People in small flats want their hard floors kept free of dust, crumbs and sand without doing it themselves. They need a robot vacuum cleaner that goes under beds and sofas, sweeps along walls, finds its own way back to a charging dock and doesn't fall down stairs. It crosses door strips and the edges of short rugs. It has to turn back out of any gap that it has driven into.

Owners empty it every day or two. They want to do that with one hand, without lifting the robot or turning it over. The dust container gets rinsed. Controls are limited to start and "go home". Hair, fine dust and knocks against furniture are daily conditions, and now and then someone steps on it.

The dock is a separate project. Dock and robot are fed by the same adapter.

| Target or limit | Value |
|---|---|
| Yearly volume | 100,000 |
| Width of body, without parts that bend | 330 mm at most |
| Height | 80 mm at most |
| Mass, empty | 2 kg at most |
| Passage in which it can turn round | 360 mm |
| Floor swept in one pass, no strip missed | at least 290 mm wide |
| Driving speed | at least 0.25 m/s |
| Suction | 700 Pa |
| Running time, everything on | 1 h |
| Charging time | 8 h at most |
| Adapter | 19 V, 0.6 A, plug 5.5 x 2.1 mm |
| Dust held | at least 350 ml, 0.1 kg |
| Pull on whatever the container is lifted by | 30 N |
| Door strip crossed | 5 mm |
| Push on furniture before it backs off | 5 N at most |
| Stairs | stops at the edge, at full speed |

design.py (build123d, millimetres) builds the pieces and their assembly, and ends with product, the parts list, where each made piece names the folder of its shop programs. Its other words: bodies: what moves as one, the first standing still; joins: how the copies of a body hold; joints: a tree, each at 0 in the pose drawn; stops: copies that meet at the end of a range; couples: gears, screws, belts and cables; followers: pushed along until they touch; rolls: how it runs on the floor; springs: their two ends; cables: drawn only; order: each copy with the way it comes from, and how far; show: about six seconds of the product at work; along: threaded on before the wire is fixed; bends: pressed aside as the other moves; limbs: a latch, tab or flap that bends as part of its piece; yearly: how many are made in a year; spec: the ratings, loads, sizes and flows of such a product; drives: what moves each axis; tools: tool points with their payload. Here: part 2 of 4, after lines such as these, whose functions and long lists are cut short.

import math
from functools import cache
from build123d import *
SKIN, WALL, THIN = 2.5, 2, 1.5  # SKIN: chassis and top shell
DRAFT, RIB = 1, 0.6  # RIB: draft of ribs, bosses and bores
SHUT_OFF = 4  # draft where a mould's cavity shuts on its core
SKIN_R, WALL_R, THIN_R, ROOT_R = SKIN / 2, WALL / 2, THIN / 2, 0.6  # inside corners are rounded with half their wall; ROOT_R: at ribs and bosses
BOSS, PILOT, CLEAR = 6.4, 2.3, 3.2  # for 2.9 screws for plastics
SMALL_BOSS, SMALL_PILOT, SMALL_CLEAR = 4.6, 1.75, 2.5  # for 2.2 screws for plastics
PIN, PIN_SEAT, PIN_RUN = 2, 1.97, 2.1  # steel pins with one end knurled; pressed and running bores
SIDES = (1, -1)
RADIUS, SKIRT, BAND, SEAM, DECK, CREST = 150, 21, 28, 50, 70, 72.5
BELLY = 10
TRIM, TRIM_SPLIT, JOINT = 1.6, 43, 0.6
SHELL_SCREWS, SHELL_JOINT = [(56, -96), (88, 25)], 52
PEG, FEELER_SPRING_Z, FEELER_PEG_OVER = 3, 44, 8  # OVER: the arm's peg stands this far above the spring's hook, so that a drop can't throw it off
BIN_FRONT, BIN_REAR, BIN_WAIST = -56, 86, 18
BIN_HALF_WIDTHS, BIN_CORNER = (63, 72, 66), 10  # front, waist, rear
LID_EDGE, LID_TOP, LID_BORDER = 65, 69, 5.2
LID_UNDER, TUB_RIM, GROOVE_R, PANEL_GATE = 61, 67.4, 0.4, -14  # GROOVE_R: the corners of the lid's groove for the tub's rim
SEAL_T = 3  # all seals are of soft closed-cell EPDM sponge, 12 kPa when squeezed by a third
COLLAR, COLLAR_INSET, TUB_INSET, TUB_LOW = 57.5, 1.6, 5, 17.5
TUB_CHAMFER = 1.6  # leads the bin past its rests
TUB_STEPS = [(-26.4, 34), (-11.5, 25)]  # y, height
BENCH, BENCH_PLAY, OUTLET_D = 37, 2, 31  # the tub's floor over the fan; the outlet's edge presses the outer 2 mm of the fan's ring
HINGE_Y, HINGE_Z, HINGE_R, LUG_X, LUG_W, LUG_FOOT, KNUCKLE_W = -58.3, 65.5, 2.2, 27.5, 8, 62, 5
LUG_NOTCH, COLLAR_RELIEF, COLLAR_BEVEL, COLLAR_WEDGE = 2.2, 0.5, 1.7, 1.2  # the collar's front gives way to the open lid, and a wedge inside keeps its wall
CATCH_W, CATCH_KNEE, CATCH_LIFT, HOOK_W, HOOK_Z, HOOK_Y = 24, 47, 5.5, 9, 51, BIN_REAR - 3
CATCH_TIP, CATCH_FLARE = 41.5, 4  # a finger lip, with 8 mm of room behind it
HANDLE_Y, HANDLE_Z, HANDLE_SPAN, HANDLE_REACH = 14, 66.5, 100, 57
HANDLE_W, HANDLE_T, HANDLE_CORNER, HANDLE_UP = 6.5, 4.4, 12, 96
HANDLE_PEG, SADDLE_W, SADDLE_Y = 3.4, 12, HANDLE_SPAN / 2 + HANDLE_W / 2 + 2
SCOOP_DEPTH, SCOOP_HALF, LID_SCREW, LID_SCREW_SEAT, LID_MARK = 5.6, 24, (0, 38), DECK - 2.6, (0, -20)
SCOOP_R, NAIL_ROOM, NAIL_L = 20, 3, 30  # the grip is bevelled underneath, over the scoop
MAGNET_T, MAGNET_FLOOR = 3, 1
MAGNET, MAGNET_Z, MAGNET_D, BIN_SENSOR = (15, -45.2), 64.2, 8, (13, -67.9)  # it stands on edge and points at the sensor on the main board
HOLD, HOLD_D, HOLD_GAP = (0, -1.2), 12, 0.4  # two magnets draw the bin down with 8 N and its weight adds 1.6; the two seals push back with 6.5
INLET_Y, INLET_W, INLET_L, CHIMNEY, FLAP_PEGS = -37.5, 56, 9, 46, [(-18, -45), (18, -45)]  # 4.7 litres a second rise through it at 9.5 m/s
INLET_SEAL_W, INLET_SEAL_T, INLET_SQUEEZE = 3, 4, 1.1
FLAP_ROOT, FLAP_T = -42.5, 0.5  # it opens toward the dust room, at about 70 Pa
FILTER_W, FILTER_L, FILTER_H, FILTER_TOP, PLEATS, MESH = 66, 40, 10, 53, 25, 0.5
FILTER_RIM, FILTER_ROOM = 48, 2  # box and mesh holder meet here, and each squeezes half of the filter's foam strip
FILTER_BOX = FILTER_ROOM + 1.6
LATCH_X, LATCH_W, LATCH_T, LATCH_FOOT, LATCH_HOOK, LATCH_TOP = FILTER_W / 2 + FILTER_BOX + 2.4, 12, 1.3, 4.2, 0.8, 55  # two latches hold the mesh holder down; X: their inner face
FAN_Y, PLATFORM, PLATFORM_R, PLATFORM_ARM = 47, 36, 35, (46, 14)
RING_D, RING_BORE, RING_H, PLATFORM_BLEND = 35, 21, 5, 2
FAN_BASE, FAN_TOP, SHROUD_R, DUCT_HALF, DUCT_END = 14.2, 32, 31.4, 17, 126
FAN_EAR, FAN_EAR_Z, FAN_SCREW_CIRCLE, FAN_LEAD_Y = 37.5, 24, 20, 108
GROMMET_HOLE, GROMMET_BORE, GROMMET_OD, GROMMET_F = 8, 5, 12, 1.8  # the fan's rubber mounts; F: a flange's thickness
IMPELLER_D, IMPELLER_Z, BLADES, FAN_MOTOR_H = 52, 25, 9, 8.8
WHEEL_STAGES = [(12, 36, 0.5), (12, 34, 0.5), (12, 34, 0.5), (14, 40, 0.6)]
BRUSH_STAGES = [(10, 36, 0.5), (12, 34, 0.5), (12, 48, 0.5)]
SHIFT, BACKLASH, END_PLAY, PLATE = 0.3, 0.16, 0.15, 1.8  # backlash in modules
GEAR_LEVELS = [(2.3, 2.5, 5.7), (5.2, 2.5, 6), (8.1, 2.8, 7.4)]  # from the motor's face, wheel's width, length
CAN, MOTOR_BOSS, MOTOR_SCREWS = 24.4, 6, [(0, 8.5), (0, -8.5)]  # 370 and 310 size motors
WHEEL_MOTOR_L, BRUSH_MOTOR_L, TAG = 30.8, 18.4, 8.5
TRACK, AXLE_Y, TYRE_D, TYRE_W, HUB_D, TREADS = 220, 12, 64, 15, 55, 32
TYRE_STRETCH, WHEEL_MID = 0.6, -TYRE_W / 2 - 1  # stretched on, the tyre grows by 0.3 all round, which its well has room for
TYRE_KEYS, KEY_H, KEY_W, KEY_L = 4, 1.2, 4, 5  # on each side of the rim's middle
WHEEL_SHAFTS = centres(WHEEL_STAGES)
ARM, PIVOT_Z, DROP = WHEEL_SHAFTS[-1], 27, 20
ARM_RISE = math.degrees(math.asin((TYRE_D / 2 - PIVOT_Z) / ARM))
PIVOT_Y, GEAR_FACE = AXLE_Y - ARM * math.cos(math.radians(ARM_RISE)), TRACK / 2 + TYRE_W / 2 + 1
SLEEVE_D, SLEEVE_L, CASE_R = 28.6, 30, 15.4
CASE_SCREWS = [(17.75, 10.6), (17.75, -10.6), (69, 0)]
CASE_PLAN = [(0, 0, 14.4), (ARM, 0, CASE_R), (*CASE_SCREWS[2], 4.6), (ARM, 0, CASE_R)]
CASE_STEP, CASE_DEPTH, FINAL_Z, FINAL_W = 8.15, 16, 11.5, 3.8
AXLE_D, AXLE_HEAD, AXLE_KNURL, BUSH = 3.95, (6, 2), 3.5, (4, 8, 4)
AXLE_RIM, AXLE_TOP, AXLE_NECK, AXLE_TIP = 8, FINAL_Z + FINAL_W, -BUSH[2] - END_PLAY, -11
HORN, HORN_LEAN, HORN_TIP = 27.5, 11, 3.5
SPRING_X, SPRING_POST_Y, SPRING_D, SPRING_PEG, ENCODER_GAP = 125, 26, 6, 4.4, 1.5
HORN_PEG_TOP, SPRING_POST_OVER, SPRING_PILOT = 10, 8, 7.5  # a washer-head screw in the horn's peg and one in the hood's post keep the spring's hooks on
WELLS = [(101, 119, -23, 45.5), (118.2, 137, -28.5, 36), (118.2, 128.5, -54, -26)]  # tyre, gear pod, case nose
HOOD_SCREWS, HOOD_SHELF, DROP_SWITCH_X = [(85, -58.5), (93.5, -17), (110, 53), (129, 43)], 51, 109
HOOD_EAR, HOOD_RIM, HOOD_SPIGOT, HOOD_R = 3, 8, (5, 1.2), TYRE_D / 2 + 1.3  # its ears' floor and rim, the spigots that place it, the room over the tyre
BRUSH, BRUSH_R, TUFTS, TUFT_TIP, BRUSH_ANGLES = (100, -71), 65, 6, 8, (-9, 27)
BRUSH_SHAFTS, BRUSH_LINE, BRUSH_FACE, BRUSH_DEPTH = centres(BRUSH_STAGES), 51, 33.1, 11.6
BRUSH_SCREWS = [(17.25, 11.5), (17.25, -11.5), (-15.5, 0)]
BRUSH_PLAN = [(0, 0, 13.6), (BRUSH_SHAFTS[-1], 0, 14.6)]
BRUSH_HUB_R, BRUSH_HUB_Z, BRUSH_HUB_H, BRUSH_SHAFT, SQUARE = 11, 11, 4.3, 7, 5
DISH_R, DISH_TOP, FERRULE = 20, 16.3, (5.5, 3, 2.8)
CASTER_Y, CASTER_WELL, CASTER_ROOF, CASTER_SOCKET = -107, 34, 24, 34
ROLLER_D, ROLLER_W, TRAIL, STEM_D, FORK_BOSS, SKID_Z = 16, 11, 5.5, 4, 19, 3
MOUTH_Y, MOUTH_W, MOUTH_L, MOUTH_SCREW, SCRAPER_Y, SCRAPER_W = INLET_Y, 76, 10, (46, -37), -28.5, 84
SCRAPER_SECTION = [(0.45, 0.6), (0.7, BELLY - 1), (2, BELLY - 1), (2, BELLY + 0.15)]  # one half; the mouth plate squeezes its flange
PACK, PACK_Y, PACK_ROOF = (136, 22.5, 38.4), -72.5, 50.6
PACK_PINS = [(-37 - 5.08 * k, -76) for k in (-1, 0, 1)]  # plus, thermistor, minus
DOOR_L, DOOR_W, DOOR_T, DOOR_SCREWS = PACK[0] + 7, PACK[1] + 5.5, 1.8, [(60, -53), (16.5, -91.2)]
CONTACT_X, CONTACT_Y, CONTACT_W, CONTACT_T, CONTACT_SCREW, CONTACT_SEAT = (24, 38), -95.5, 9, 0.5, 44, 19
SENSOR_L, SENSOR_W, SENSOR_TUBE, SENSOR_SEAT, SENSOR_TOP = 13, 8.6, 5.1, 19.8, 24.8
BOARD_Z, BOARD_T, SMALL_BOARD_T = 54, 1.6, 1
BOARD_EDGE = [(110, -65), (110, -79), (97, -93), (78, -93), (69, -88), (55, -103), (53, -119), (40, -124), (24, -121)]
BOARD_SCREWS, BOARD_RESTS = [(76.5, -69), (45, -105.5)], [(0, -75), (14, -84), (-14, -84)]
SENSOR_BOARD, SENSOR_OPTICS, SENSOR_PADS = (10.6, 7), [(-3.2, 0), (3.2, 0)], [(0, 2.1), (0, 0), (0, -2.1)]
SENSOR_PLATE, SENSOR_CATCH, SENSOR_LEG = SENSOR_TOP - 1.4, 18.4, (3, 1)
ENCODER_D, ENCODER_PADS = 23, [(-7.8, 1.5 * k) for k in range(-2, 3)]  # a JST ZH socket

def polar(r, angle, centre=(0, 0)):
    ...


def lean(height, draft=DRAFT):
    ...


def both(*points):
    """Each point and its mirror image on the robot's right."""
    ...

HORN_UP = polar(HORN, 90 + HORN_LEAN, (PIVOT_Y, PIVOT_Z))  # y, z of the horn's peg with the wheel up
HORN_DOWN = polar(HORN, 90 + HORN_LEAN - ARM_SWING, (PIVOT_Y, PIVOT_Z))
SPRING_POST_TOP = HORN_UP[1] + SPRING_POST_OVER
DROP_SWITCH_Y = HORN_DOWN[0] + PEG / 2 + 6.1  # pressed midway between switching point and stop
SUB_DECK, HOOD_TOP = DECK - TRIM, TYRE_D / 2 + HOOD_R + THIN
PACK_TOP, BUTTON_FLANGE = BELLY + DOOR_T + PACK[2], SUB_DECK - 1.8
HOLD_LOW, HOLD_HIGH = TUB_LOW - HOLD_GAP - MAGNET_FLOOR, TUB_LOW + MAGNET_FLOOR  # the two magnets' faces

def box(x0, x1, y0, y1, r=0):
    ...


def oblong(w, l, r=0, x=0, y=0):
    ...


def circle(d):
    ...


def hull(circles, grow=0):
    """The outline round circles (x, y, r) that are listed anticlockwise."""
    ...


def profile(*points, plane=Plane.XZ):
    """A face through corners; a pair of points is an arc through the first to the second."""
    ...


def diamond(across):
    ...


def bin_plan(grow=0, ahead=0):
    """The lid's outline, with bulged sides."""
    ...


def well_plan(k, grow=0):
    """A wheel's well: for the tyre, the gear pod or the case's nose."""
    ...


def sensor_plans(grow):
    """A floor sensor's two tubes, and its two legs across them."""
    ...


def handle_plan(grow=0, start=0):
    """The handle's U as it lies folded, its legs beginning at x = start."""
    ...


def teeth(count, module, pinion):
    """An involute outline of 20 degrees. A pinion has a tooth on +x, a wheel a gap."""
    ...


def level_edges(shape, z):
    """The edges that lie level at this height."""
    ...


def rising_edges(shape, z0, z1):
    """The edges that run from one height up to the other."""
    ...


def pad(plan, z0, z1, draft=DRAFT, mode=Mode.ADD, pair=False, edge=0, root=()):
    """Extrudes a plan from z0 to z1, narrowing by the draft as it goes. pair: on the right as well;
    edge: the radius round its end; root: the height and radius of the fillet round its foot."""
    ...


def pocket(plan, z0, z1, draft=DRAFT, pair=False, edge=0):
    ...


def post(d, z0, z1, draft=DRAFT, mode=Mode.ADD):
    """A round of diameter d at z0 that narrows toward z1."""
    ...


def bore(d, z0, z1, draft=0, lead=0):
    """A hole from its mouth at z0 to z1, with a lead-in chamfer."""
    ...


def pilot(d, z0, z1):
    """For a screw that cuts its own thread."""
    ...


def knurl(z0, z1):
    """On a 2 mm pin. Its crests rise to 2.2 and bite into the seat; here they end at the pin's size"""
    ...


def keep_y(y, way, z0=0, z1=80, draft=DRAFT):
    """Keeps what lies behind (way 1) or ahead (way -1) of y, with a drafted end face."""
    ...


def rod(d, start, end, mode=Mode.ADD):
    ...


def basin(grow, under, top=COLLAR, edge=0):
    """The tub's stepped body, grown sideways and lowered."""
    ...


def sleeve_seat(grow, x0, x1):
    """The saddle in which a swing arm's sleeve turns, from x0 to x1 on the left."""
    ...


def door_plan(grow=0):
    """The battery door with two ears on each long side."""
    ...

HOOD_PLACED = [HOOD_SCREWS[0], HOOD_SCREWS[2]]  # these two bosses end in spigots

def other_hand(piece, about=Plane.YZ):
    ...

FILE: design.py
def make_axle_gear():
    _, count, module = WHEEL_STAGES[-1]
    with BuildPart() as gear:
        pad(teeth(count, module, False), 0, FINAL_W, 0)
        revolve(profile((5.8, FINAL_W), (9.6, FINAL_W), (9.4, WALL), (6, WALL)), Axis.Z, mode=Mode.SUBTRACT)
        pocket(diamond(AXLE_HEAD[0]), FINAL_W - AXLE_HEAD[1], FINAL_W, 0)
        bore(AXLE_D - 0.04, FINAL_W - AXLE_HEAD[1], 0, lead=0.3)
    return gear.part


def make_brush_gear():
    """With its shaft; z runs down from the wheel's upper face."""
    (_, count, module), (level, width, _) = BRUSH_STAGES[-1], GEAR_LEVELS[2]
    end = BRUSH_FACE - level - BRUSH_HUB_Z
    with BuildPart() as gear:
        pad(teeth(count, module, False), 0, width, 0)
        revolve(profile((4.4, 0), (10, 0), (9.8, 1), (4.6, 1)), Axis.Z, mode=Mode.SUBTRACT)
        post(4, 0, -4, RIB)
        post(BRUSH_SHAFT, width, end - BRUSH_HUB_H, RIB)
        pad(oblong(SQUARE, SQUARE, 0.7), end - BRUSH_HUB_H, end, RIB)
        bore(SMALL_PILOT, end, 0)
    return gear.part


def motor_pinion(stage):
    with BuildPart() as pinion:
        pad(teeth(stage[0], stage[2], True), 0, 3, 0)
        bore(PIN - 0.03, 0, 3)
    return pinion.part


def gear_seats(shafts):
    """Bosses that hold each pin and set its gear's height."""
    for x, (level, *_) in zip(shafts, GEAR_LEVELS):
        with Locations((x, 0)):
            post(4, PLATE, level - END_PLAY)
            bore(PIN_SEAT, 0, level)


def motor_seat():
    bore(MOTOR_BOSS + 0.1, 0, PLATE, lead=0.3)
    with Locations(*MOTOR_SCREWS):
        bore(2.2, 0, PLATE)


# Wheel modules
@cache
def make_left_swing_arm():
    """The gear case's inner plate, with the motor's sleeve as its pivot and a horn for spring and drop switch."""
    peg = polar(HORN, 90 + HORN_LEAN - ARM_RISE)
    inner, outer = 0.1 - BUSH[2], FINAL_Z - END_PLAY - 0.1
    with BuildPart() as arm:
        pad(hull(CASE_PLAN), 0, PLATE, 0)
        pad(hull([(0, 0, 8), (*peg, HORN_TIP)]), 0, PLATE, 0)
        pad(hull([(*polar(19.6, 90 + HORN_LEAN - ARM_RISE), 4.6), (*peg, HORN_TIP - 0.1)]), PLATE, PLATE + 1.1, 0)
        post(SLEEVE_D, 0, -SLEEVE_L, DRAFT / 2)
        pocket(circle(CAN + 0.9), -SLEEVE_L, 0, RIB, edge=THIN_R)
        motor_seat()
        gear_seats(WHEEL_SHAFTS[1:4])
        with Locations(peg):
            post(SPRING_PEG, PLATE, HORN_PEG_TOP, RIB)
            pilot(SMALL_PILOT, HORN_PEG_TOP, HORN_PEG_TOP - SPRING_PILOT)
            post(PEG, 0, -8, RIB)
        with Locations(*CASE_SCREWS):
            post(SMALL_BOSS, PLATE, CASE_STEP)
            pilot(SMALL_PILOT, CASE_STEP, 1.2)
        with Locations((ARM, 0)):
            pad(circle(11.8), PLATE, outer, root=(PLATE, THIN_R))
            pad(circle(11.8), 0, inner, root=(0, THIN_R))
            bore(6, inner, outer, DRAFT)
            for mouth, floor in ((inner, 0), (outer, FINAL_Z - END_PLAY - BUSH[2])):  # 4 x 8 x 4 sintered bushes
                bore(BUSH[1] - 0.04, mouth, floor)
                bore(BUSH[1] + 0.5, mouth, (mouth + floor) / 2, 14)
    return arm.part


def make_right_swing_arm():
    return other_hand(make_left_swing_arm(), Plane.XZ)


def make_gear_cover():
    second, third = (WHEEL_SHAFTS[2], 0, 6.6), (WHEEL_SHAFTS[3], 0, 11.2)
    pod = [second, third, (ARM, 0, 14.6), third]
    with BuildPart() as cover:
        pad(hull(CASE_PLAN, -0.1), PLATE, CASE_STEP + THIN)
        pad(hull(pod), CASE_STEP + THIN, CASE_DEPTH + THIN, edge=THIN)
        fillet(level_edges(cover, CASE_STEP + THIN).filter_by(lambda edge: edge.distance_to(Pos(0, 0, CASE_STEP + THIN) * hull(pod)) < 0.01), THIN / 3)
        pocket(hull(CASE_PLAN, -0.1 - THIN), PLATE, CASE_STEP, edge=THIN_R)
        pocket(hull(pod, -THIN), CASE_STEP, CASE_DEPTH, edge=THIN_R)
        for x, (level, _, length) in zip(WHEEL_SHAFTS[2:4], GEAR_LEVELS[1:]):
            with Locations((x, 0)):
                post(4.4, CASE_DEPTH, level + length + END_PLAY)
        for x, (level, _, length), play in zip(WHEEL_SHAFTS[1:4], GEAR_LEVELS, (0.3, 0.2, 0.05)):  # the last pin locates the cover
            with Locations((x, 0)):
                bore(PIN + play, level + length + END_PLAY, CASE_DEPTH + THIN, lead=0.3)
        with Locations(*CASE_SCREWS):
            bore(SMALL_BOSS + 0.3, PLATE, CASE_STEP, DRAFT)  # a flat seat for the arm's boss
            bore(SMALL_CLEAR, CASE_STEP, CASE_STEP + THIN)
    return cover.part


def make_axle():
    with BuildPart() as axle:
        post(AXLE_D, AXLE_TOP - AXLE_HEAD[1], AXLE_NECK, 0)
        post(AXLE_RIM, AXLE_TOP - AXLE_HEAD[1], AXLE_TOP, 0)
        pad(diamond(AXLE_HEAD[0]), AXLE_NECK, AXLE_TOP, 0, Mode.INTERSECT)
        post(AXLE_KNURL, AXLE_NECK, AXLE_TIP, 0)
        chamfer(axle.edges().group_by(Axis.Z)[0], 0.3)
    return axle.part


def key_places(way):
    """Under the tread's blocks. The keys run from the rim's middle to one side and to the other in turn, so that they drive the tyre and hold it both ways."""
    return PolarLocations(HUB_D / 2, TYRE_KEYS, 180 / TREADS + way * 90 / TYRE_KEYS)


def make_wheel_hub():
    back, front, nose = -TYRE_W - 1, -1, -BUSH[2] - END_PLAY
    disc, rib_top = back + 1.6, nose - 3
    with BuildPart() as hub:
        pad(circle(HUB_D), WHEEL_MID, back, RIB, edge=THIN_R + THIN)  # the rounded edge leads the tyre on
        pad(circle(HUB_D), WHEEL_MID, front, RIB)
        bore(HUB_D - 3.2, front, disc, DRAFT)
        post(8.4, disc, nose)
        with PolarLocations(0, 6):
            pad(box(3, HUB_D / 2 - 1, -0.7, 0.7), disc, rib_top, RIB)
        fillet(rising_edges(hub, disc, rib_top), WALL_R)
        fillet(level_edges(hub, disc), THIN_R)
        with PolarLocations(16.5, 6, 30):
            bore(9, back, disc)
        bore(AXLE_KNURL - 0.05, nose, back, lead=0.4)  # the axle's knurl bites into it
        bore(5.2, back, AXLE_TIP, DRAFT)
        for way in SIDES:
            with key_places(way):
                pad(oblong(2 * KEY_H, KEY_W, 1), WHEEL_MID, WHEEL_MID + way * KEY_L, edge=THIN_R)
    return hub.part


def make_tyre():
    back, front = -TYRE_W - 1, -1
    with BuildPart() as tyre:
        post(TYRE_D, back, front, 0)
        chamfer(tyre.edges().filter_by(GeomType.CIRCLE), 0.8)
        with PolarLocations(TYRE_D / 2, TREADS):
            pocket(oblong(2.6, 2.2), back, front, 0)
        bore(HUB_D - TYRE_STRETCH, back, front)
        for way, face in zip(SIDES, (front, back)):
            with key_places(way):
                pocket(oblong(2 * KEY_H, KEY_W, 1), WHEEL_MID, face, 0)
    return tyre.part


def hood_body(grow):
    """The wheel hood's outside (grow: its wall) or the room under it."""
    (x0, x1, _, _), r, roof = WELLS[0], HOOD_R + grow, TYRE_D / 2 + CASE_R + grow
    with BuildPart() as body:
        extrude(Plane.YZ.offset(x0 - 3) * hull([(AXLE_Y, TYRE_D / 2, r), (AXLE_Y - r + 0.8, 20, 1), (AXLE_Y + r - 0.8, 20, 1)]), x1 - x0 + 6)
        pad(box(x0 - grow, x1 + grow, -60, 60), PIVOT_Z, DECK, mode=Mode.INTERSECT)
        fillet(body.edges().filter_by(lambda e: e.center().Z > PIVOT_Z + 1 and abs(e.center().X - TRACK / 2) > TYRE_W / 2), THIN_R + grow)
        pad(well_plan(1, grow), PIVOT_Z, roof, RIB, edge=ROOT_R + grow)
        pad(box(x0 + 2 - grow, x1 - 2.8 + grow, DROP_SWITCH_Y - 4 - grow, 0), PIVOT_Z, HOOD_SHELF - THIN + grow, edge=0 if grow else THIN_R)
        if grow:  # where the pod's roof meets the arch
            fillet(level_edges(body, roof).sort_by_distance((x1, AXLE_Y, roof))[0], THIN_R)
    return body.part


HOOD_INBOARD = GEAR_FACE - SLEEVE_L - 1.5


def hood_skin():
    """The hood as a solid, with the cap over the arm's pivot."""
    return hood_body(THIN) + sleeve_seat(THIN, HOOD_INBOARD, WELLS[2][0] - 0.1)


def hood_mouth():
    """Passes the gear case's nose. Its edges lean by the mould's shut-off."""
    (nose_in, nose_out, _, _), front, ceiling = WELLS[2], WELLS[1][2], TYRE_D / 2 + CASE_R
    reach = lean(ceiling - PIVOT_Z, SHUT_OFF)
    with BuildPart() as mouth:
        pad(box(nose_in - 4, nose_out + 4, front - 4, front + 2), PIVOT_Z, ceiling)
        pad(box(nose_in + 0.1 - reach, nose_out + reach, -60, 0), PIVOT_Z, ceiling, SHUT_OFF, Mode.INTERSECT)
    return mouth.part


@cache
def make_left_hood():
    """Keeps dust off the electronics, caps the arm's pivot, ends its swing, and carries spring and drop switch."""
    roof, nose_in = TYRE_D / 2 + CASE_R + THIN, WELLS[2][0]
    roots = [(HOOD_INBOARD + 3, PIVOT_Y - SLEEVE_D / 2, 3), (WELLS[0][0] + 1, HOOD_SCREWS[1][1], 5.2), (TRACK / 2, WELLS[0][3] - 2, 7), (HOOD_SCREWS[3][0], WELLS[1][3] - 1, 6)]
    with BuildPart() as hood:
        pad(hull([(*HOOD_SCREWS[0], 3.8), roots[0]]), PIVOT_Z, PIVOT_Z + HOOD_EAR, 0)
        for screw, root in zip(HOOD_SCREWS[1:], roots[1:]):  # ears with a rim
            pad(hull([(*screw, 5), root]), PIVOT_Z, PIVOT_Z + HOOD_RIM)
            pocket(hull([(*screw, 5), root], -1.3), PIVOT_Z + HOOD_RIM, PIVOT_Z + HOOD_EAR, edge=ROOT_R)
        add(hood_skin())
        split(bisect_by=Plane.XY.offset(PIVOT_Z))
        add(hood_body(0), mode=Mode.SUBTRACT)
        add(sleeve_seat(0, HOOD_INBOARD - 5, GEAR_FACE + 1), mode=Mode.SUBTRACT)
        add(hood_mouth(), mode=Mode.SUBTRACT)
        pocket(box(nose_in - 9, nose_in + 1, HORN_UP[0] - 2.2, HORN_UP[0] + 2.2), PIVOT_Z + 5, roof, RIB)  # passes the horn's finger
        pad(box(nose_in, nose_in + 2.8, HORN_DOWN[0] + HORN_TIP - 0.05, -20), roof - 0.5, HORN_DOWN[1] + 2, RIB)
        with Locations((SPRING_X, SPRING_POST_Y)):
            pad(circle(SPRING_PEG + 0.1), roof, SPRING_POST_TOP, RIB, root=(roof, ROOT_R))
            pilot(SMALL_PILOT, SPRING_POST_TOP, SPRING_POST_TOP - SPRING_PILOT)
        with Locations(*[(DROP_SWITCH_X + s * 3.25, DROP_SWITCH_Y) for s in SIDES]):
            post(1.92, HOOD_SHELF, HOOD_SHELF + 5.4, 0)  # 13 x 6 microswitch
        with Locations(*HOOD_SCREWS):
            bore(CLEAR, PIVOT_Z, PIVOT_Z + HOOD_EAR)
        for place, play in zip(HOOD_PLACED, (0.15, 0.4)):  # the one by the pivot places the hood, the other lines it up
            with Locations(place):
                bore(HOOD_SPIGOT[0] + play, PIVOT_Z, PIVOT_Z + HOOD_SPIGOT[1] + 0.1, lead=0.3)
    return hood.part


def make_right_hood():
    return other_hand(make_left_hood())


# Side brushes
def make_brush_motor_plate():
    level = GEAR_LEVELS[2][0]
    with BuildPart() as plate:
        pad(hull(BRUSH_PLAN), 0, PLATE, 0)
        with Locations(*BRUSH_SCREWS):
            post(6.4, 0, PLATE, 0)
            bore(SMALL_CLEAR, 0, PLATE)
        motor_seat()
        gear_seats(BRUSH_SHAFTS[1:3])
        with Locations((BRUSH_SHAFTS[-1], 0)):
            post(7.2, PLATE, level - END_PLAY)
            bore(4.2, level - END_PLAY, THIN, RIB, lead=0.3)
    return plate.part


def make_brush_case():
    level, width, _ = GEAR_LEVELS[2]
    with BuildPart() as case:
        pad(hull(BRUSH_PLAN, -0.1), PLATE, BRUSH_DEPTH + THIN, edge=THIN)
        with Locations(*BRUSH_SCREWS):
            post(5.8, PLATE, BRUSH_DEPTH + THIN)
        pocket(hull(BRUSH_PLAN, -0.1 - THIN), PLATE, BRUSH_DEPTH, edge=THIN_R)
        with Locations(*BRUSH_SCREWS):
            post(5.3, BRUSH_DEPTH, PLATE)
            bore(SMALL_CLEAR + 0.3, PLATE, BRUSH_DEPTH + THIN, DRAFT)
        for x, (start, _, length) in zip(BRUSH_SHAFTS[1:3], GEAR_LEVELS):
            with Locations((x, 0)):
                post(4.4, BRUSH_DEPTH, start + length + END_PLAY)
                bore(PIN + 0.05, start + length + END_PLAY, BRUSH_DEPTH + THIN, lead=0.3)
        with Locations((BRUSH_SHAFTS[-1], 0)):
            pad(circle(BRUSH_SHAFT + 3.5), BRUSH_DEPTH, BRUSH_FACE - DISH_TOP, root=(BRUSH_DEPTH + THIN, THIN_R))
            post(BRUSH_SHAFT + 3.5, BRUSH_DEPTH, level + width + END_PLAY)
            bore(BRUSH_SHAFT + 0.25, level + width + END_PLAY, BRUSH_FACE - DISH_TOP, RIB, lead=0.3)
    return case.part


def make_felt_washer():
    with BuildPart() as washer:
        post(15, 0, 1, 0)
        bore(BRUSH_SHAFT, 0, 1)
    return washer.part


def ferrule_plan():
    """The tuft's root, with the bead where its filaments are fused."""
    length, width, _ = FERRULE
    with BuildSketch() as sketch:
        add(box(BRUSH_HUB_R - length, BRUSH_HUB_R, -width / 2, width / 2))
        add(box(BRUSH_HUB_R - length, BRUSH_HUB_R - length + 1.5, -width / 2 - 0.6, width / 2 + 0.6))
    return sketch.face()


def make_brush_hub():
    height = FERRULE[2]
    with BuildPart() as hub:
        post(2 * BRUSH_HUB_R, BRUSH_HUB_Z, BRUSH_HUB_Z + BRUSH_HUB_H, 2 * DRAFT)
        with PolarLocations(0, TUFTS):
            pocket(ferrule_plan(), BRUSH_HUB_Z, BRUSH_HUB_Z + height, 0)
        with PolarLocations(8.2, TUFTS, 180 / TUFTS):
            bore(2.6, BRUSH_HUB_Z, BRUSH_HUB_Z + height, DRAFT)
        pocket(oblong(SQUARE + 0.1, SQUARE + 0.1, 0.7), BRUSH_HUB_Z + BRUSH_HUB_H, BRUSH_HUB_Z, RIB)
    return hub.part


def make_brush_cap():
    with BuildPart() as cap:
        post(2 * BRUSH_HUB_R, BRUSH_HUB_Z - THIN, BRUSH_HUB_Z, 0)
        chamfer(cap.edges().group_by(Axis.Z)[0], 0.6)
        with PolarLocations(8.2, TUFTS, 180 / TUFTS):
            post(2.5, BRUSH_HUB_Z, BRUSH_HUB_Z + 1.5)
        bore(SMALL_CLEAR, BRUSH_HUB_Z - THIN, BRUSH_HUB_Z)
    return cap.part


def make_tuft():
    """A bundle of nylon filaments in a ferrule; it bends down to the floor and fans out."""
    height = FERRULE[2]
    root = BRUSH_HUB_Z + height / 2
    stations = [(BRUSH_HUB_R, root, 2.6, 2.4), (BRUSH_HUB_R + 1.5, root - 0.3, 2.6, 2.4), (17, 8.8, 2.7, 2.6), (22, 6.8, 2.9, 2.3), (42, 3.4, 4.4, 2), (BRUSH_R, 1.1, TUFT_TIP, 2)]  # radius, height, width, thickness
    with BuildPart() as tuft:
        pad(ferrule_plan(), BRUSH_HUB_Z, BRUSH_HUB_Z + height, 0)
        strands = [(k / 10 - 0.5, 0.5 * math.sqrt(1.1 - (k / 5 - 1) ** 2) * (0.95 if k % 2 else 0.5)) for k in range(11)]
        rim = strands + [(u, -v) for u, v in strands[::-1]]
        loft([profile(*[(u * w, z + v * t) for u, v in rim], plane=Plane.YZ.offset(r)) for r, z, w, t in stations], ruled=True)
    return tuft.part


# Fan
def fan_body(grow, z0, z1, draft):
    """Shroud and outlet duct."""
    with BuildPart() as body:
        with Locations((0, FAN_Y)):
            post(2 * (SHROUD_R + grow), z0, z1, draft)
        pad(box(-DUCT_HALF - grow, DUCT_HALF + grow, FAN_Y, DUCT_END + grow), z0, z1, draft)
    return body.part


def fan_pan():
    """The housing's outside below its ears. The end that has the outlet leans by the mould's shut-off."""
    with BuildPart() as pan:
        add(fan_body(0, FAN_EAR_Z + THIN, FAN_BASE, DRAFT))
        keep_y(DUCT_END, -1, FAN_EAR_Z + THIN, 0, SHUT_OFF)
        fillet(level_edges(pan, FAN_BASE).sort_by(Axis.Y)[:-1], THIN_R + THIN)
    return pan.part


def make_fan_housing():
    floor, ear_top = FAN_BASE + THIN, FAN_EAR_Z + THIN
    with BuildPart() as housing:
        add(fan_pan())
        add(fan_body(0, ear_top, FAN_TOP, DRAFT))
        pad(hull([(FAN_EAR, FAN_Y, 5.8), (SHROUD_R - 6, FAN_Y, 10)]), FAN_EAR_Z, ear_top, 0, pair=True)
        with BuildPart(mode=Mode.SUBTRACT) as room:
            add(fan_body(-THIN, FAN_TOP, floor, DRAFT))
            fillet(level_edges(room, floor).sort_by(Axis.Y)[:-1], THIN_R)
        with Locations(*both((FAN_EAR, FAN_Y))):
            bore(GROMMET_HOLE, FAN_EAR_Z, ear_top)
        with Locations((0, FAN_Y)):
            bore(8.2, FAN_BASE, floor)
            with PolarLocations(FAN_SCREW_CIRCLE / 2, 3, 30):
                bore(2.2, FAN_BASE, floor)
            with PolarLocations(24, 5, 150, 300):  # guide vanes
                pad(Rot(0, 0, 50) * oblong(12, 1.3, x=-1.6), floor, IMPELLER_Z - 1, RIB)
        fillet(level_edges(housing, floor).filter_by(GeomType.LINE).filter_by(lambda e: e.center().Y < FAN_Y + SHROUD_R), ROOT_R)
        # Slot for the exhaust pad, the outlet behind it, and a notch for the lead
        pad(box(DUCT_HALF - 4, DUCT_HALF - 1, DUCT_END - 8.2, DUCT_END - 6.7), floor, FAN_TOP, RIB, pair=True)
        pocket(box(4 - DUCT_HALF, DUCT_HALF - 4, DUCT_END - 3, DUCT_END + 2), FAN_TOP, floor + 1)
        pocket(oblong(6, 3, 0, DUCT_HALF, FAN_LEAD_Y), FAN_TOP, FAN_TOP - 2.8, 0)
    return housing.part


def make_fan_cover():
    top = FAN_TOP + 1.6
    with BuildPart() as cover:
        add(fan_body(0, FAN_TOP, top, 0))
        with Locations((0, FAN_Y)):
            post(2 * (SHROUD_R - THIN) - 0.3, FAN_TOP, FAN_TOP - 1.2, 0)  # locating rim
            bore(2 * (SHROUD_R - THIN) - 2.7, FAN_TOP, FAN_TOP - 1.2)
            bore(RING_BORE, FAN_TOP, top)
            with PolarLocations(0, 3):  # finger guard
                pad(oblong(RING_BORE + 2, 1.2), FAN_TOP, top, 0)
    return cover.part


def make_impeller():
    disc, top, tip = IMPELLER_Z + THIN, FAN_TOP - 0.6, IMPELLER_D / 2 - 0.4
    with BuildSketch() as blade:  # curved backward
        with BuildLine():
            ThreePointArc(polar(9, 0), polar(17, -32), polar(tip - 0.5, -54))
            offset(amount=0.6, kind=Kind.ARC)
        make_face()
    with BuildPart() as impeller:
        post(IMPELLER_D, IMPELLER_Z, disc, 0)
        post(6.4, disc, top - 0.4, 10)
        with PolarLocations(0, BLADES):
            pad(blade.face(), disc, top)
        bore(PIN - 0.05, IMPELLER_Z, top, lead=0.3)
    return impeller.part


def make_fan_seal():
    with BuildPart() as ring:
        post(RING_D, 0, RING_H, 0)
        bore(RING_BORE, 0, RING_H)
    return ring.part


def make_exhaust_pad():
    with BuildPart() as foam:
        pad(oblong(2 * (DUCT_HALF - THIN) - 0.6, FAN_TOP - FAN_BASE - THIN, THIN_R), 0, 5, 0)
    return foam.part


# Caster, mouth, door and contacts
def make_caster_fork():
    roof, cheek = CASTER_ROOF - 0.8, ROLLER_W / 2 + 0.3
    with BuildPart() as fork:
        post(CASTER_WELL - 3, BELLY + 1, roof)
        fillet(fork.edges().group_by(Axis.Z)[-1], 2)
        bore(CASTER_WELL - 6.2, BELLY + 1, roof - 1.8, DRAFT)
        with BuildPart():  # the cheeks are skids that lift the roller onto a threshold
            corners = [(14, BELLY + 2, 1), (14, roof - 2, 1), (-14, roof - 2, 1), (-14, BELLY + 2, 1)]
            extrude(Plane.YZ * hull([(TRAIL, ROLLER_D / 2, ROLLER_D / 2 - SKID_Z), *corners]), 10, both=True)
            post(CASTER_WELL - 4.6, 0, roof, 0, Mode.INTERSECT)
            pad(oblong(17.4, 40), roof, 0, RIB, Mode.INTERSECT)
            pocket(oblong(2 * cheek + 0.4, 40), 0, roof, RIB)
        post(8, roof - 1, FORK_BOSS)
        fillet(rising_edges(fork, BELLY + 1, roof - 1.8).filter_by(lambda e: abs(e.center().Y) > 1), THIN_R)
        fillet(level_edges(fork, roof - 1.8), ROOT_R)
        post(6.6, roof, CASTER_ROOF)
        bore(STEM_D - 0.06, FORK_BOSS, CASTER_ROOF, lead=0.3)
        rod(PIN_SEAT, (-10, TRAIL, ROLLER_D / 2), (10, TRAIL, ROLLER_D / 2), Mode.SUBTRACT)
    return fork.part


def make_caster_roller():
    r, half = ROLLER_D / 2, ROLLER_W / 2
    with BuildPart() as roller:
        revolve(profile((PIN_RUN / 2, 0), (r, 0), ((r - 0.3, half / 2), (r - 1, half)), (r - 2.4, half), (r - 2.6, 1), (2.8, 1), (2.6, half), (PIN_RUN / 2, half)), Axis.Z)
        mirror(about=Plane.XY)
    return roller.part


STEM_GROOVE, STEM_TOP, STEM_HEAD = (3.2, CASTER_SOCKET + 0.2, 0.65), CASTER_SOCKET + 2.5, (6.5, 1.4)  # DIN 6799 3.2


def make_caster_stem():
    d, z, width = STEM_GROOVE
    with BuildPart() as stem:
        post(STEM_HEAD[0], FORK_BOSS - STEM_HEAD[1], FORK_BOSS, 0)
        post(STEM_D, FORK_BOSS, STEM_TOP, 0)
        chamfer(stem.edges().group_by(Axis.Z)[-1], 0.4)
        revolve(profile((d / 2, z), (STEM_D, z), (STEM_D, z + width), (d / 2, z + width)), Axis.Z, mode=Mode.SUBTRACT)
    return stem.part


def countersink(z):
    """From below, for a 2.9 countersunk screw."""
    bore(6, z, z + 1.4, 45)
    bore(CLEAR, z, z + 3)


def make_mouth_plate():
    low = BELLY - SKIN
    with BuildPart() as plate:
        pad(box(-MOUTH_SCREW[0] - 6, MOUTH_SCREW[0] + 6, MOUTH_Y - MOUTH_L / 2 - 4, SCRAPER_Y + 5, 5), low, BELLY, 0)
        chamfer(plate.edges().group_by(Axis.Z)[0], 1.5)  # rides over thresholds
        pocket(oblong(MOUTH_W, MOUTH_L, 3, y=MOUTH_Y), low, BELLY, 0)
        with GridLocations(MOUTH_W / 3, 0, 2, 1):  # bars keep socks out
            pad(oblong(WALL, MOUTH_L + 2, y=MOUTH_Y), low, BELLY, 0)
        pocket(oblong(SCRAPER_W + 0.4, 4.4, y=SCRAPER_Y), BELLY - 1, BELLY, 0)
        pocket(oblong(SCRAPER_W + 0.4, 1.6, y=SCRAPER_Y), low, BELLY, 0)
        with Locations(*both(MOUTH_SCREW)):
            countersink(low)
    return plate.part


def make_scraper():
    with BuildPart() as lip:
        with BuildSketch(Plane.YZ.shift_origin((0, SCRAPER_Y, 0))):
            Polygon(*SCRAPER_SECTION, *[(-y, z) for y, z in SCRAPER_SECTION[::-1]], align=None)
        extrude(amount=SCRAPER_W / 2, both=True)
    return lip.part


def make_battery_door():
    with BuildPart() as door:
        pad(door_plan(), BELLY, BELLY + DOOR_T, 0)
        with Locations(*both(*DOOR_SCREWS)):
            countersink(BELLY)
        with GridLocations(3, 0, 5, 1):  # grip
            pocket(oblong(1.4, 10, y=PACK_Y), BELLY, BELLY + 0.4, 0)
    return door.part


CONTACT_LOW, CONTACT_END = BELLY - 0.5, CONTACT_SCREW + 3.5


def make_charging_contact():
    """A Z of brass strip; drawn on the left."""
    (x0, x1), t = CONTACT_X, CONTACT_T
    with BuildPart() as contact:
        with BuildSketch(Plane.XZ) as side:
            Polygon((x0, CONTACT_LOW), (x1, CONTACT_LOW), (x1, CONTACT_SEAT), (CONTACT_END, CONTACT_SEAT), (CONTACT_END, CONTACT_SEAT + t),
                    (x1 - t, CONTACT_SEAT + t), (x1 - t, CONTACT_LOW + t), (x0, CONTACT_LOW + t), align=None)
            for x, z, r in ((x1, CONTACT_LOW, 2 * t), (x1 - t, CONTACT_LOW + t, t), (x1, CONTACT_SEAT, t), (x1 - t, CONTACT_SEAT + t, 2 * t)):
                fillet(side.vertices().sort_by_distance((x, z, 0))[0], r)
        extrude(amount=CONTACT_W / 2, both=True)
        with Locations((CONTACT_SCREW, 0)):
            bore(SMALL_CLEAR, CONTACT_SEAT, CONTACT_SEAT + t)
    return contact.part


# Boards and sensors
def make_sensor_housing():
    """Two black tubes keep the lamp's light from the eye; it rests on its ends, and two legs snap into the chassis."""
    under, low, side, (width, thick) = SENSOR_PLATE, SENSOR_CATCH - 0.15, SENSOR_W / 2, SENSOR_LEG
    with BuildPart() as housing:
        pad(oblong(SENSOR_L, SENSOR_TUBE + 0.3, 1), under, SENSOR_TOP)
        pad(oblong(SENSOR_BOARD[0], SENSOR_W, 1.5), under, SENSOR_TOP)
        pad(oblong(SENSOR_L, SENSOR_TUBE + 0.3, 1), under, SENSOR_SEAT)
        pad(sensor_plans(0)[0], SENSOR_SEAT, low - 1.6)
        with BuildPart():
            leg = [(side - thick, under), (side, under), (side + 0.06, low), (side + 0.55, low), (side + 0.55, low - 0.3), (side - 0.2, low - 1.6), (side - thick + 0.08, low - 1.6)]
            for s in SIDES:
                extrude(profile(*[(s * y, z) for y, z in leg], plane=Plane.YZ), width, both=True)
            pad(oblong(width, 2 * SENSOR_W), under, low - 1.6, SHUT_OFF, Mode.INTERSECT)
        pocket(oblong(1.3, SENSOR_BOARD[1] - 1.4, 0.3), SENSOR_TOP, SENSOR_TOP - 0.8, 0)  # under the lead's solder joints
        with Locations(*SENSOR_OPTICS):
            bore(3.95, SENSOR_TOP, SENSOR_TOP - 1.1)
            bore(3.25, SENSOR_TOP - 1.1, low - 1.6, RIB)
    return housing.part


def make_sensor_board():
    with BuildPart() as board:
        pad(oblong(*SENSOR_BOARD), 0, SMALL_BOARD_T, 0)
    return board.part


def make_encoder_board():
    with BuildPart() as board:
        post(ENCODER_D, 0, SMALL_BOARD_T, 0)
        bore(4, 0, SMALL_BOARD_T)
        with Locations((0, TAG), (0, -TAG)):
            bore(1.8, 0, SMALL_BOARD_T)
    return board.part


def board_plan():
    notch = SHELL_SCREWS[0]
    with BuildSketch() as sketch:
        Polygon(*BOARD_EDGE[::-1], *[(-x, y) for x, y in BOARD_EDGE], align=None)
        for s in SIDES:
            add(hull([(s * notch[0], notch[1], 4.2), (s * (notch[0] + 9), notch[1] - 8, 4.2)]), mode=Mode.SUBTRACT)
    return sketch.face()


def make_main_board():
    with BuildPart() as board:
        pad(board_plan(), 0, BOARD_T, 0)
        with Locations(*both(*BOARD_SCREWS)):
            bore(CLEAR, 0, BOARD_T)
    return board.part


# Dust bin, drawn at its seat
HOLD_CUP = HOLD_HIGH + MAGNET_T + 0.8


def filter_plan(grow=0):
    return oblong(FILTER_W + 2 * grow, FILTER_L + 2 * grow, 2 + grow)

def bench(grow):
    """The hollow in the tub's floor that straddles the fan and carries the filter."""
    (reach, half), side, low, top = PLATFORM_ARM, FILTER_W / 2 + FILTER_BOX - 1 + grow, TUB_LOW - 1, BENCH + grow
    with BuildPart() as body:
        pad(box(-side, side, FAN_Y - FILTER_L / 2 - FILTER_BOX + 1 - grow, 110, 3 + grow), low, top)
        with Locations((0, FAN_Y)):
            post(2 * (PLATFORM_R + BENCH_PLAY + grow), low, top)
            pad(oblong(2 * (reach + BENCH_PLAY + grow), 2 * (half + BENCH_PLAY + grow), 5 + BENCH_PLAY + grow), low, top)
    return body.part


def make_filter_latch():
    """A spring finger whose groove takes a tongue of the mesh holder."""
    foot, hook, tip = BENCH + THIN, FILTER_RIM + THIN + 0.1, LATCH_X - LATCH_HOOK - 0.2
    back, heel = LATCH_X + LATCH_T, LATCH_X + LATCH_FOOT
    side = [(LATCH_X, foot), (heel, foot), (heel, foot + THIN), (back + 0.8, foot + THIN), (back, foot + THIN + 0.8), (back, LATCH_TOP), (LATCH_X, LATCH_TOP),
            (tip, hook + 0.6), (tip, hook), (LATCH_X, hook), (LATCH_X, FILTER_RIM), (tip, FILTER_RIM), (tip, FILTER_RIM - 0.6), (LATCH_X, FILTER_RIM - 1.6)]
    with BuildPart() as latch:
        extrude(profile(*side), LATCH_W / 2, both=True)
    return latch.part


def make_tub():
    shoulder, front_floor, bench_top = LID_EDGE - 0.5, TUB_STEPS[0][1] + THIN, BENCH + THIN
    with BuildPart() as tub:
        add(basin(0, 0, edge=TUB_CHAMFER))
        add(bench(0), mode=Mode.SUBTRACT)
        pad(bin_plan(-COLLAR_INSET), shoulder, COLLAR)
        pad(bin_plan(-COLLAR_INSET), shoulder, TUB_RIM)
        with BuildPart(mode=Mode.SUBTRACT):
            add(basin(-THIN, -THIN, COLLAR + THIN, TUB_CHAMFER / 2))
            add(bench(THIN), mode=Mode.SUBTRACT)
        with BuildPart(mode=Mode.SUBTRACT) as mouth:
            pad(bin_plan(-COLLAR_INSET - THIN + 0.1), TUB_RIM, COLLAR + THIN)
            chamfer(mouth.edges().group_by(Axis.Z)[0], COLLAR_WEDGE)
        # Room for the open lid
        ahead, knee = BIN_FRONT + COLLAR_INSET - 0.1, BIN_FRONT + COLLAR_INSET + COLLAR_RELIEF
        relief = profile((ahead, shoulder), (knee, COLLAR + COLLAR_BEVEL), (knee + COLLAR_BEVEL, COLLAR), (ahead, COLLAR), plane=Plane.YZ)
        extrude(relief, BIN_HALF_WIDTHS[0], both=True, mode=Mode.SUBTRACT)
        # Hinge lugs
        axis, root, front = (HINGE_Y, HINGE_Z), BIN_FRONT + 2.4, HINGE_Y - HINGE_R
        side = profile((front - 0.1, shoulder), polar(HINGE_R, 175, axis), (polar(HINGE_R, 130, axis), polar(HINGE_R, 85, axis)), (root, TUB_RIM - 0.2),
                       (root, LUG_FOOT), (front + 0.4, LUG_FOOT), plane=Plane.YZ)
        for s in SIDES:
            extrude(Pos(s * LUG_X, 0, 0) * side, LUG_W / 2, both=True)
        rod(PIN_SEAT, (-40, HINGE_Y, HINGE_Z), (40, HINGE_Y, HINGE_Z), Mode.SUBTRACT)
        # Inlet chimney with pegs for its flap
        pad(oblong(INLET_W + 2 * THIN, INLET_L + 2 * THIN, 3 + THIN, y=INLET_Y), front_floor, CHIMNEY)
        for x, y in FLAP_PEGS:
            pad(hull([(x, y, 2), (x, y + 0.8, 2)]), front_floor, CHIMNEY)
        with Locations(*FLAP_PEGS):
            post(3.2, CHIMNEY, CHIMNEY + FLAP_T + 0.1, 0)
            post(3.66, CHIMNEY + FLAP_T + 0.1, CHIMNEY + 2.5, 15)
        pocket(oblong(INLET_W, INLET_L, 3, y=INLET_Y), front_floor - THIN, CHIMNEY)
        # Filter box over the outlet
        with Locations((0, FAN_Y)):
            reach = 2 * (FILTER_BOX + 1.8)
            with GridLocations(0, FILTER_L - 14, 1, 2):  # ribs that stand over the rim place the mesh holder
                pad(oblong(FILTER_W + reach, 1.4), bench_top, FILTER_RIM + 2, RIB)
            with GridLocations(FILTER_W - 26, 0, 2, 1):
                pad(oblong(1.4, FILTER_L + reach), bench_top, FILTER_RIM + 2, RIB)
            pocket(filter_plan(FILTER_BOX + 0.45), FILTER_RIM + 2, FILTER_RIM, 8 * DRAFT)
            pad(filter_plan(FILTER_BOX), bench_top, FILTER_RIM, RIB)
            pocket(filter_plan(FILTER_ROOM), FILTER_RIM, bench_top, RIB)
            with GridLocations(FILTER_W - 5, FILTER_L / 2, 2, 2):
                pad(oblong(10, 1.2), bench_top, FILTER_TOP - FILTER_H)
            bore(OUTLET_D, BENCH, bench_top)
        nest = LATCH_X + LATCH_FOOT / 2, FAN_Y
        pad(oblong(LATCH_FOOT + 2.4, LATCH_W + 2.4, 1, *nest), bench_top, bench_top + 1, 0, pair=True)
        pocket(oblong(LATCH_FOOT + 0.2, LATCH_W + 0.2, 0, *nest), bench_top + 1, bench_top, 0, pair=True)
        # Ribs for the lid's hook, and the magnet's cup
        with GridLocations(HOOK_W / 2.5, 0, 3, 1):
            pad(box(-0.6, 0.6, BIN_REAR - TUB_INSET - 1, BIN_REAR - COLLAR_INSET - lean(shoulder - COLLAR)), COLLAR, HOOK_Z)
        with Locations(HOLD):
            post(HOLD_D + 2.6, TUB_LOW + THIN, HOLD_CUP)
            bore(HOLD_D + 0.2, HOLD_CUP, HOLD_HIGH)
    return tub.part


def make_magnet_cap():
    """Shuts the bin's magnet off from dust and rinsing water."""
    with BuildPart() as cap:
        post(HOLD_D + 2.4, HOLD_CUP, HOLD_CUP + 1.2, 0)
        post(HOLD_D + 0.1, HOLD_CUP, HOLD_HIGH + MAGNET_T + 0.1, 0)
    return cap.part


def catch_window():
    """Steel passes through the lid here to mould the hook. It leans by the shut-off wherever it meets the core."""
    low, back = HOOK_Z - 0.1, BIN_REAR - 0.9
    front = HOOK_Y - lean(LID_UNDER - low, SHUT_OFF)
    side = [(HOOK_Y, low), (back - lean(LID_TOP - low, RIB), low), (back, LID_TOP), (front - lean(LID_TOP - LID_UNDER, RIB), LID_TOP), (front, LID_UNDER)]
    with BuildPart() as window:
        extrude(profile(*side, plane=Plane.YZ), HOOK_W, both=True)
        pad(oblong(HOOK_W + 2 * lean(LID_TOP - CATCH_KNEE, SHUT_OFF), 30, y=BIN_REAR), LID_TOP, CATCH_KNEE, SHUT_OFF, Mode.INTERSECT)
    return window.part


def catch_tab(side):
    """A section carried across the catch's width; it narrows toward its lip by the shut-off."""
    with BuildPart() as tab:
        extrude(profile(*side, plane=Plane.YZ), CATCH_W, both=True)
        pad(oblong(CATCH_W, 30, y=BIN_REAR), LID_EDGE, CATCH_TIP - 1, SHUT_OFF, Mode.INTERSECT)
    return tab.part


CATCH_SIDE = [(BIN_REAR, LID_EDGE), (BIN_REAR + 0.2, CATCH_KNEE + 0.4), (BIN_REAR + CATCH_FLARE, CATCH_TIP + 0.7),
              (BIN_REAR + CATCH_FLARE - 1, CATCH_TIP), (BIN_REAR - 1.1, CATCH_KNEE), (BIN_REAR - 1.3, LID_EDGE)]


def make_lid():
    tray = LID_UNDER + 1.6
    with BuildPart() as lid:
        pad(bin_plan(), LID_EDGE, LID_TOP, 2 * DRAFT)
        fillet(lid.edges().group_by(Axis.Z)[-1], 1)
        pocket(bin_plan(-1.3), LID_EDGE, TUB_RIM, 0)
        pad(bin_plan(-3.5), TUB_RIM, LID_UNDER, edge=WALL_R)
        fillet(level_edges(lid, TUB_RIM), GROOVE_R)
        pocket(bin_plan(0.3 - LID_BORDER), LID_TOP, tray, edge=THIN_R)
        pocket(oblong(9, 3, 1, PANEL_GATE, BIN_REAR - LID_BORDER - 0.7), LID_TOP, SUB_DECK - 1)  # clears the mark of the panel's gate
        # Closed knuckles inboard of the tub's lugs, and notches that pass the lugs
        pocket(oblong(LUG_W + 0.6, 2 * LUG_NOTCH, 0, LUG_X, BIN_FRONT), LID_EDGE, LID_TOP, pair=True)
        knuckle = hull([(HINGE_Y, HINGE_Z, HINGE_R), (BIN_FRONT + 0.2, HINGE_Z + 0.6, 1), (BIN_FRONT + 0.2, HINGE_Z + 1.4, 1)])
        for s in SIDES:
            extrude(Plane.YZ.offset(s * (LUG_X - LUG_W / 2 - 0.3 - KNUCKLE_W / 2)) * knuckle, KNUCKLE_W / 2, both=True)
        rod(PIN_RUN, (-40, HINGE_Y, HINGE_Z), (40, HINGE_Y, HINGE_Z), Mode.SUBTRACT)
        # The catch hooks 1.2 deep under the tub's ribs
        pocket(oblong(1.2, 3, 0, CATCH_W / 2 + 0.6, BIN_REAR), LID_EDGE, TUB_RIM, 0, pair=True)
        add(catch_tab(CATCH_SIDE))
        hook = profile((BIN_REAR - 0.9, HOOK_Z - 0.1), (HOOK_Y, HOOK_Z - 0.1), (HOOK_Y, HOOK_Z - 0.7), (BIN_REAR - 0.9, CATCH_KNEE - 0.1), plane=Plane.YZ)
        extrude(hook, HOOK_W / 2, both=True)
        add(catch_window(), mode=Mode.SUBTRACT)
        # Saddles of the handle's pegs, its rests, the magnet's slot and the panel's screw boss
        for s in SIDES:
            y = HANDLE_Y + s * SADDLE_Y
            pad(oblong(SADDLE_W, 3, y=y), tray, SUB_DECK)
            extrude(Plane.XZ.offset(-y) * hull([(0, HANDLE_Z, HANDLE_PEG / 2 + 0.15), (0, DECK, HANDLE_PEG / 2 + 0.25)]), 2, both=True, mode=Mode.SUBTRACT)
            pad(oblong(HANDLE_W, 1.2, 0, HANDLE_REACH - HANDLE_W / 2, HANDLE_Y + s * 32), tray, HANDLE_Z - HANDLE_T / 2)
        pad(oblong(2.4, 9, 0.6, HANDLE_REACH - 1.6, HANDLE_Y), tray, HANDLE_Z - HANDLE_T / 2)  # the grip's middle rest, behind the scoop
        with Locations(MAGNET):
            wall = oblong(MAGNET_D + 2.8, MAGNET_T + 2.8, 1)
            pad(wall, tray, MAGNET_Z + 1)
            pad(wall, LID_UNDER, MAGNET_Z - MAGNET_D / 2 - 1.2)
            pocket(oblong(MAGNET_D + 0.35, MAGNET_T + 0.35), MAGNET_Z + 1, MAGNET_Z - MAGNET_D / 2, RIB)
        with Locations(LID_SCREW):
            pad(circle(SMALL_BOSS + 0.4), tray, DECK - 4.2, root=(tray, ROOT_R))
            post(SMALL_BOSS + 0.4, LID_UNDER, LID_UNDER - WALL)
            pilot(SMALL_PILOT, DECK - 4.2, LID_UNDER - 0.9)
    return lid.part


def scoop(grow):
    """A spindle that dishes the panel beside the handle's grip."""
    r = SCOOP_R
    with BuildPart() as spindle:
        with Locations((HANDLE_REACH - HANDLE_W, HANDLE_Y, DECK + r - SCOOP_DEPTH)):
            side = profile((0, -SCOOP_HALF - 8), (r + grow - SCOOP_DEPTH * 1.8, -SCOOP_HALF - 8), ((r + grow, 0), (r + grow - SCOOP_DEPTH * 1.8, SCOOP_HALF + 8)), (0, SCOOP_HALF + 8), plane=Plane.XY)
            add(Solid.revolve(side, 360, Axis.Y))
        pad(box(0, HANDLE_REACH - HANDLE_W + 1, -60, 90), DECK - grow / 2, LID_UNDER, SHUT_OFF, Mode.INTERSECT)
    return spindle.part


def make_lid_panel():
    tray = LID_UNDER + 1.6
    stop = HANDLE_T / 2 + lean(DECK - HANDLE_Z, HANDLE_UP - 90)
    with BuildPart() as panel:
        pad(bin_plan(-LID_BORDER), SUB_DECK, DECK, 0)
        chamfer(panel.edges().group_by(Axis.Z)[-1], 0.6)
        pad(bin_plan(-LID_BORDER), SUB_DECK, tray)  # welded to the lid
        chamfer(level_edges(panel, tray), 0.5)  # clears the corner of the lid's tray, and leaves a narrow land for the weld
        pocket(bin_plan(-LID_BORDER - 1.4), tray, SUB_DECK, edge=THIN_R)
        for s in SIDES:  # walls round the saddles lead the handle's pull into the weld
            pad(oblong(SADDLE_W + 3, 6, y=HANDLE_Y + s * (SADDLE_Y + 0.6)), SUB_DECK, tray, RIB)
            pocket(oblong(SADDLE_W + 0.6, 6, y=HANDLE_Y + s * (SADDLE_Y - 0.6)), tray, SUB_DECK, RIB)
        add(scoop(TRIM))
        add(scoop(0), mode=Mode.SUBTRACT)
        pocket(Pos(0, HANDLE_Y) * handle_plan(0.4, -stop), tray, DECK, 0)
        with Locations(LID_SCREW):
            pad(oblong(15, 14, 3), SUB_DECK, DECK - 4.2, root=(SUB_DECK, THIN_R))
            pocket(oblong(12, 11, 1.5), DECK, LID_SCREW_SEAT, 10 * DRAFT)
            bore(SMALL_CLEAR, DECK - 4.2, DECK)
        pocket(oblong(5, 2.4, 1, *LID_MARK), DECK, DECK - 0.5, 0)
        with Locations((20, HANDLE_Y), (-30, HANDLE_Y)):  # ribs
            pad(oblong(1.2, 80), SUB_DECK, tray, RIB, root=(SUB_DECK, ROOT_R))
    return panel.part


def make_handle():
    """Lying folded, its pegs on the y axis."""
    with BuildPart() as handle:
        pad(handle_plan(0, -HANDLE_T / 2), -HANDLE_T / 2, HANDLE_T / 2, 0)
        fillet(handle.edges().filter_by(Axis.Z, reverse=True).filter_by(lambda e: e.center().X > 0), 1)
        with BuildPart(mode=Mode.SUBTRACT):  # round ends
            Box(HANDLE_T, 2 * HANDLE_SPAN, HANDLE_T, align=(Align.MAX, Align.CENTER, Align.CENTER))
            rod(HANDLE_T - 0.1, (0, -HANDLE_SPAN, 0), (0, HANDLE_SPAN, 0), Mode.SUBTRACT)
        inner = HANDLE_REACH - HANDLE_W
        extrude(profile((inner, -0.2), (inner, -HANDLE_T / 2), (inner + NAIL_ROOM, -HANDLE_T / 2)), NAIL_L / 2, both=True, mode=Mode.SUBTRACT)
        for s in SIDES:
            rod(HANDLE_PEG, (0, s * HANDLE_SPAN / 2, 0), (0, s * (SADDLE_Y + 2), 0))
    return handle.part


def make_lid_seal():
    with BuildPart() as seal:
        pad(bin_plan(-4.7), 0, SEAL_T, 0)  # its outer 1.8 mm bear on the tub's shoulder, with 11 N in all
        pocket(bin_plan(-7.8), 0, SEAL_T, 0)
    return seal.part


def make_inlet_seal():
    with BuildPart() as seal:
        pad(oblong(INLET_W + 2 * INLET_SEAL_W, INLET_L + 2 * INLET_SEAL_W, 3 + INLET_SEAL_W), 0, INLET_SEAL_T, 0)
        pocket(oblong(INLET_W, INLET_L, 3), 0, INLET_SEAL_T, 0)
    return seal.part


def make_inlet_flap():
    with BuildPart() as flap:
        pad(box(-INLET_W / 2 - THIN, INLET_W / 2 + THIN, FLAP_PEGS[0][1] - 3.8, INLET_Y + INLET_L / 2 + THIN, 3), 0, FLAP_T, 0)
        with Locations(*FLAP_PEGS):
            bore(3, 0, FLAP_T)
    return flap.part


def make_mesh():
    with BuildPart() as mesh:
        pad(filter_plan(FILTER_ROOM + 0.6), 0, MESH, 0)
    return mesh.part


def make_mesh_holder():
    under = FILTER_TOP + MESH
    with BuildPart() as holder:
        pad(filter_plan(FILTER_BOX), FILTER_RIM, under + THIN)
        pad(oblong(2 * LATCH_X - 0.4, LATCH_W + 6, 1), FILTER_RIM, FILTER_RIM + THIN, 0)  # tongues for the latches
        pocket(filter_plan(FILTER_ROOM), FILTER_RIM, under, RIB)
        with GridLocations(FILTER_W / 3, FILTER_L / 2, 3, 2):
            pocket(oblong(FILTER_W / 3 - 2.4, FILTER_L / 2 - 2.4, 1.5), under, under + THIN, 0)
        add(Pos(0, 0, FILTER_TOP) * make_mesh(), mode=Mode.SUBTRACT)  # it is moulded round the mesh's edge
    return holder.part


# Bought parts, to their catalogue sizes
def make_filter():
    pitch = (FILTER_W - 3) / PLEATS
    with BuildPart() as pack:
        pad(filter_plan(), 0, FILTER_H, 0)
        with Locations(*[((k - (PLEATS - 1) / 2) * pitch, 0, 0) for k in range(PLEATS)]):
            add(Pos(0, FILTER_L / 2 - 1.5, 0) * Solid.extrude(profile((0.3 - pitch / 2, FILTER_H), (0, 1), (pitch / 2 - 0.3, FILTER_H)), (0, 3 - FILTER_L, 0)), mode=Mode.SUBTRACT)
    return pack.part


def make_filter_strip():
    with BuildPart() as strip:
        pad(filter_plan(SEAL_T), -3, 3, 0)
        pocket(filter_plan(), -3, 3, 0)
    return strip.part


def screw(d, length, head, height, pointed=True, sunk=False):
    """Cross-recessed; its origin is under the head, or on top of a countersunk one."""
    tip = [(0, -length), (0.1 * d, -length), (d / 2, 0.8 * d - length)] if pointed else [(0, -length), (0.38 * d, -length), (d / 2, 0.12 * d - length)]
    crown = [(d / 2, (d - head) / 2), (head / 2, 0), (0, 0)] if sunk else [(d / 2, 0), (head / 2, 0), (head / 2, 0.55 * height), (0.33 * head, height), (0, height)]
    with BuildPart() as part:
        revolve(profile(*tip, *crown), Axis.Z)
        with PolarLocations(0, 2, angular_range=180):
            pocket(oblong(0.9 * d, 0.22 * d), height, height - 0.45 * d, 0)
    return part.part


def with_washer(plain, d):
    with BuildPart() as part:
        add(plain)
        post(d, 0, 0.6, 0)
    return part.part


def knurled_pin(length):
    with BuildPart() as pin:
        post(PIN, 0, length, 0)
        chamfer(pin.edges().filter_by(GeomType.CIRCLE), 0.2)
        knurl(0, 2)
    return pin.part


def ring(d, hole, height, edge=0):
    with BuildPart() as part:
        post(d, 0, height, 0)
        if edge:
            chamfer(part.edges().filter_by(GeomType.CIRCLE), edge)
        if hole:
            bore(hole, 0, height)
    return part.part


def make_clip():
    with BuildPart() as clip:
        add(ring(7, STEM_GROOVE[0], 0.6))
        pocket(box(0, 4, -1.35, 1.35), 0, 0.6, 0)
    return clip.part


def can_motor(length):
    with BuildPart() as motor:
        post(CAN, -length, 0, 0)
        fillet(motor.edges().group_by(Axis.Z)[-1], 0.8)
        post(MOTOR_BOSS, 0, 1.2, 0)
        with Locations((0, TAG), (0, -TAG)):
            pad(oblong(1.6, 0.4), -length, -length - 3.2, 0)
            pad(oblong(3, 2), -length, -length - ENCODER_GAP, 0)
        bore(PIN + 0.06, 1.2, -length)
        with Locations(*MOTOR_SCREWS):
            bore(2, 0, -3)
    return motor.part


def motor_shaft(length):
    with BuildPart() as shaft:
        post(PIN, -length, 5.5, 0)
    return shaft.part


def make_fan_motor():
    """Base plate with the driver, bearing tube and wound stator."""
    with BuildPart() as stator:
        post(26, 0, 3, 0)
        post(8, 0, -THIN, 0)
        post(18.6, 3, FAN_MOTOR_H - 1.2, 0)
        bore(PIN + 0.06, -THIN, FAN_MOTOR_H)
        with PolarLocations(FAN_SCREW_CIRCLE / 2, 3, 30):
            bore(2, 0, 3)
    return stator.part


def make_fan_rotor():
    tip = FAN_TOP - FAN_BASE - THIN - 1.2
    with BuildPart() as rotor:
        post(22, 3.4, FAN_MOTOR_H, 0)
        bore(19.2, 3.4, FAN_MOTOR_H - 1)
        post(PIN, 0, tip, 0)
        knurl(tip - 4, tip)
    return rotor.part


def make_grommet():
    """The fan's ear lies under z = 0."""
    with BuildPart() as grommet:
        post(GROMMET_OD, 0, GROMMET_F, 0)
        post(GROMMET_OD, -THIN, -THIN - GROMMET_F, 0)
        fillet(grommet.edges(), 0.4 * GROMMET_F)
        post(GROMMET_HOLE, -THIN, 0, 0)
        bore(GROMMET_BORE, GROMMET_F, -THIN - GROMMET_F)
    return grommet.part


def make_battery():
    """Four 18650 cells (18.5 x 65.2), two long and two high, in a sleeve; their protection board lies along one side, and three contact pads on a strip flush in its top."""
    length, width, height = PACK
    with BuildPart() as pack:
        extrude(Plane.YZ * box(-width / 2, width / 2, 0, height, 4), length / 2, both=True)
    return pack.part


def make_pack_contacts():
    """Hangs from the board; its plungers are drawn half pressed in, on the pack's pads."""
    with BuildPart() as contacts:
        pad(oblong(13, 2.5, 0, *PACK_PINS[1]), BOARD_Z, BOARD_Z - 2.5, 0)
        with Locations(*PACK_PINS):
            post(1.1, BOARD_Z - 2.5, PACK_TOP, 0)
    return contacts.part
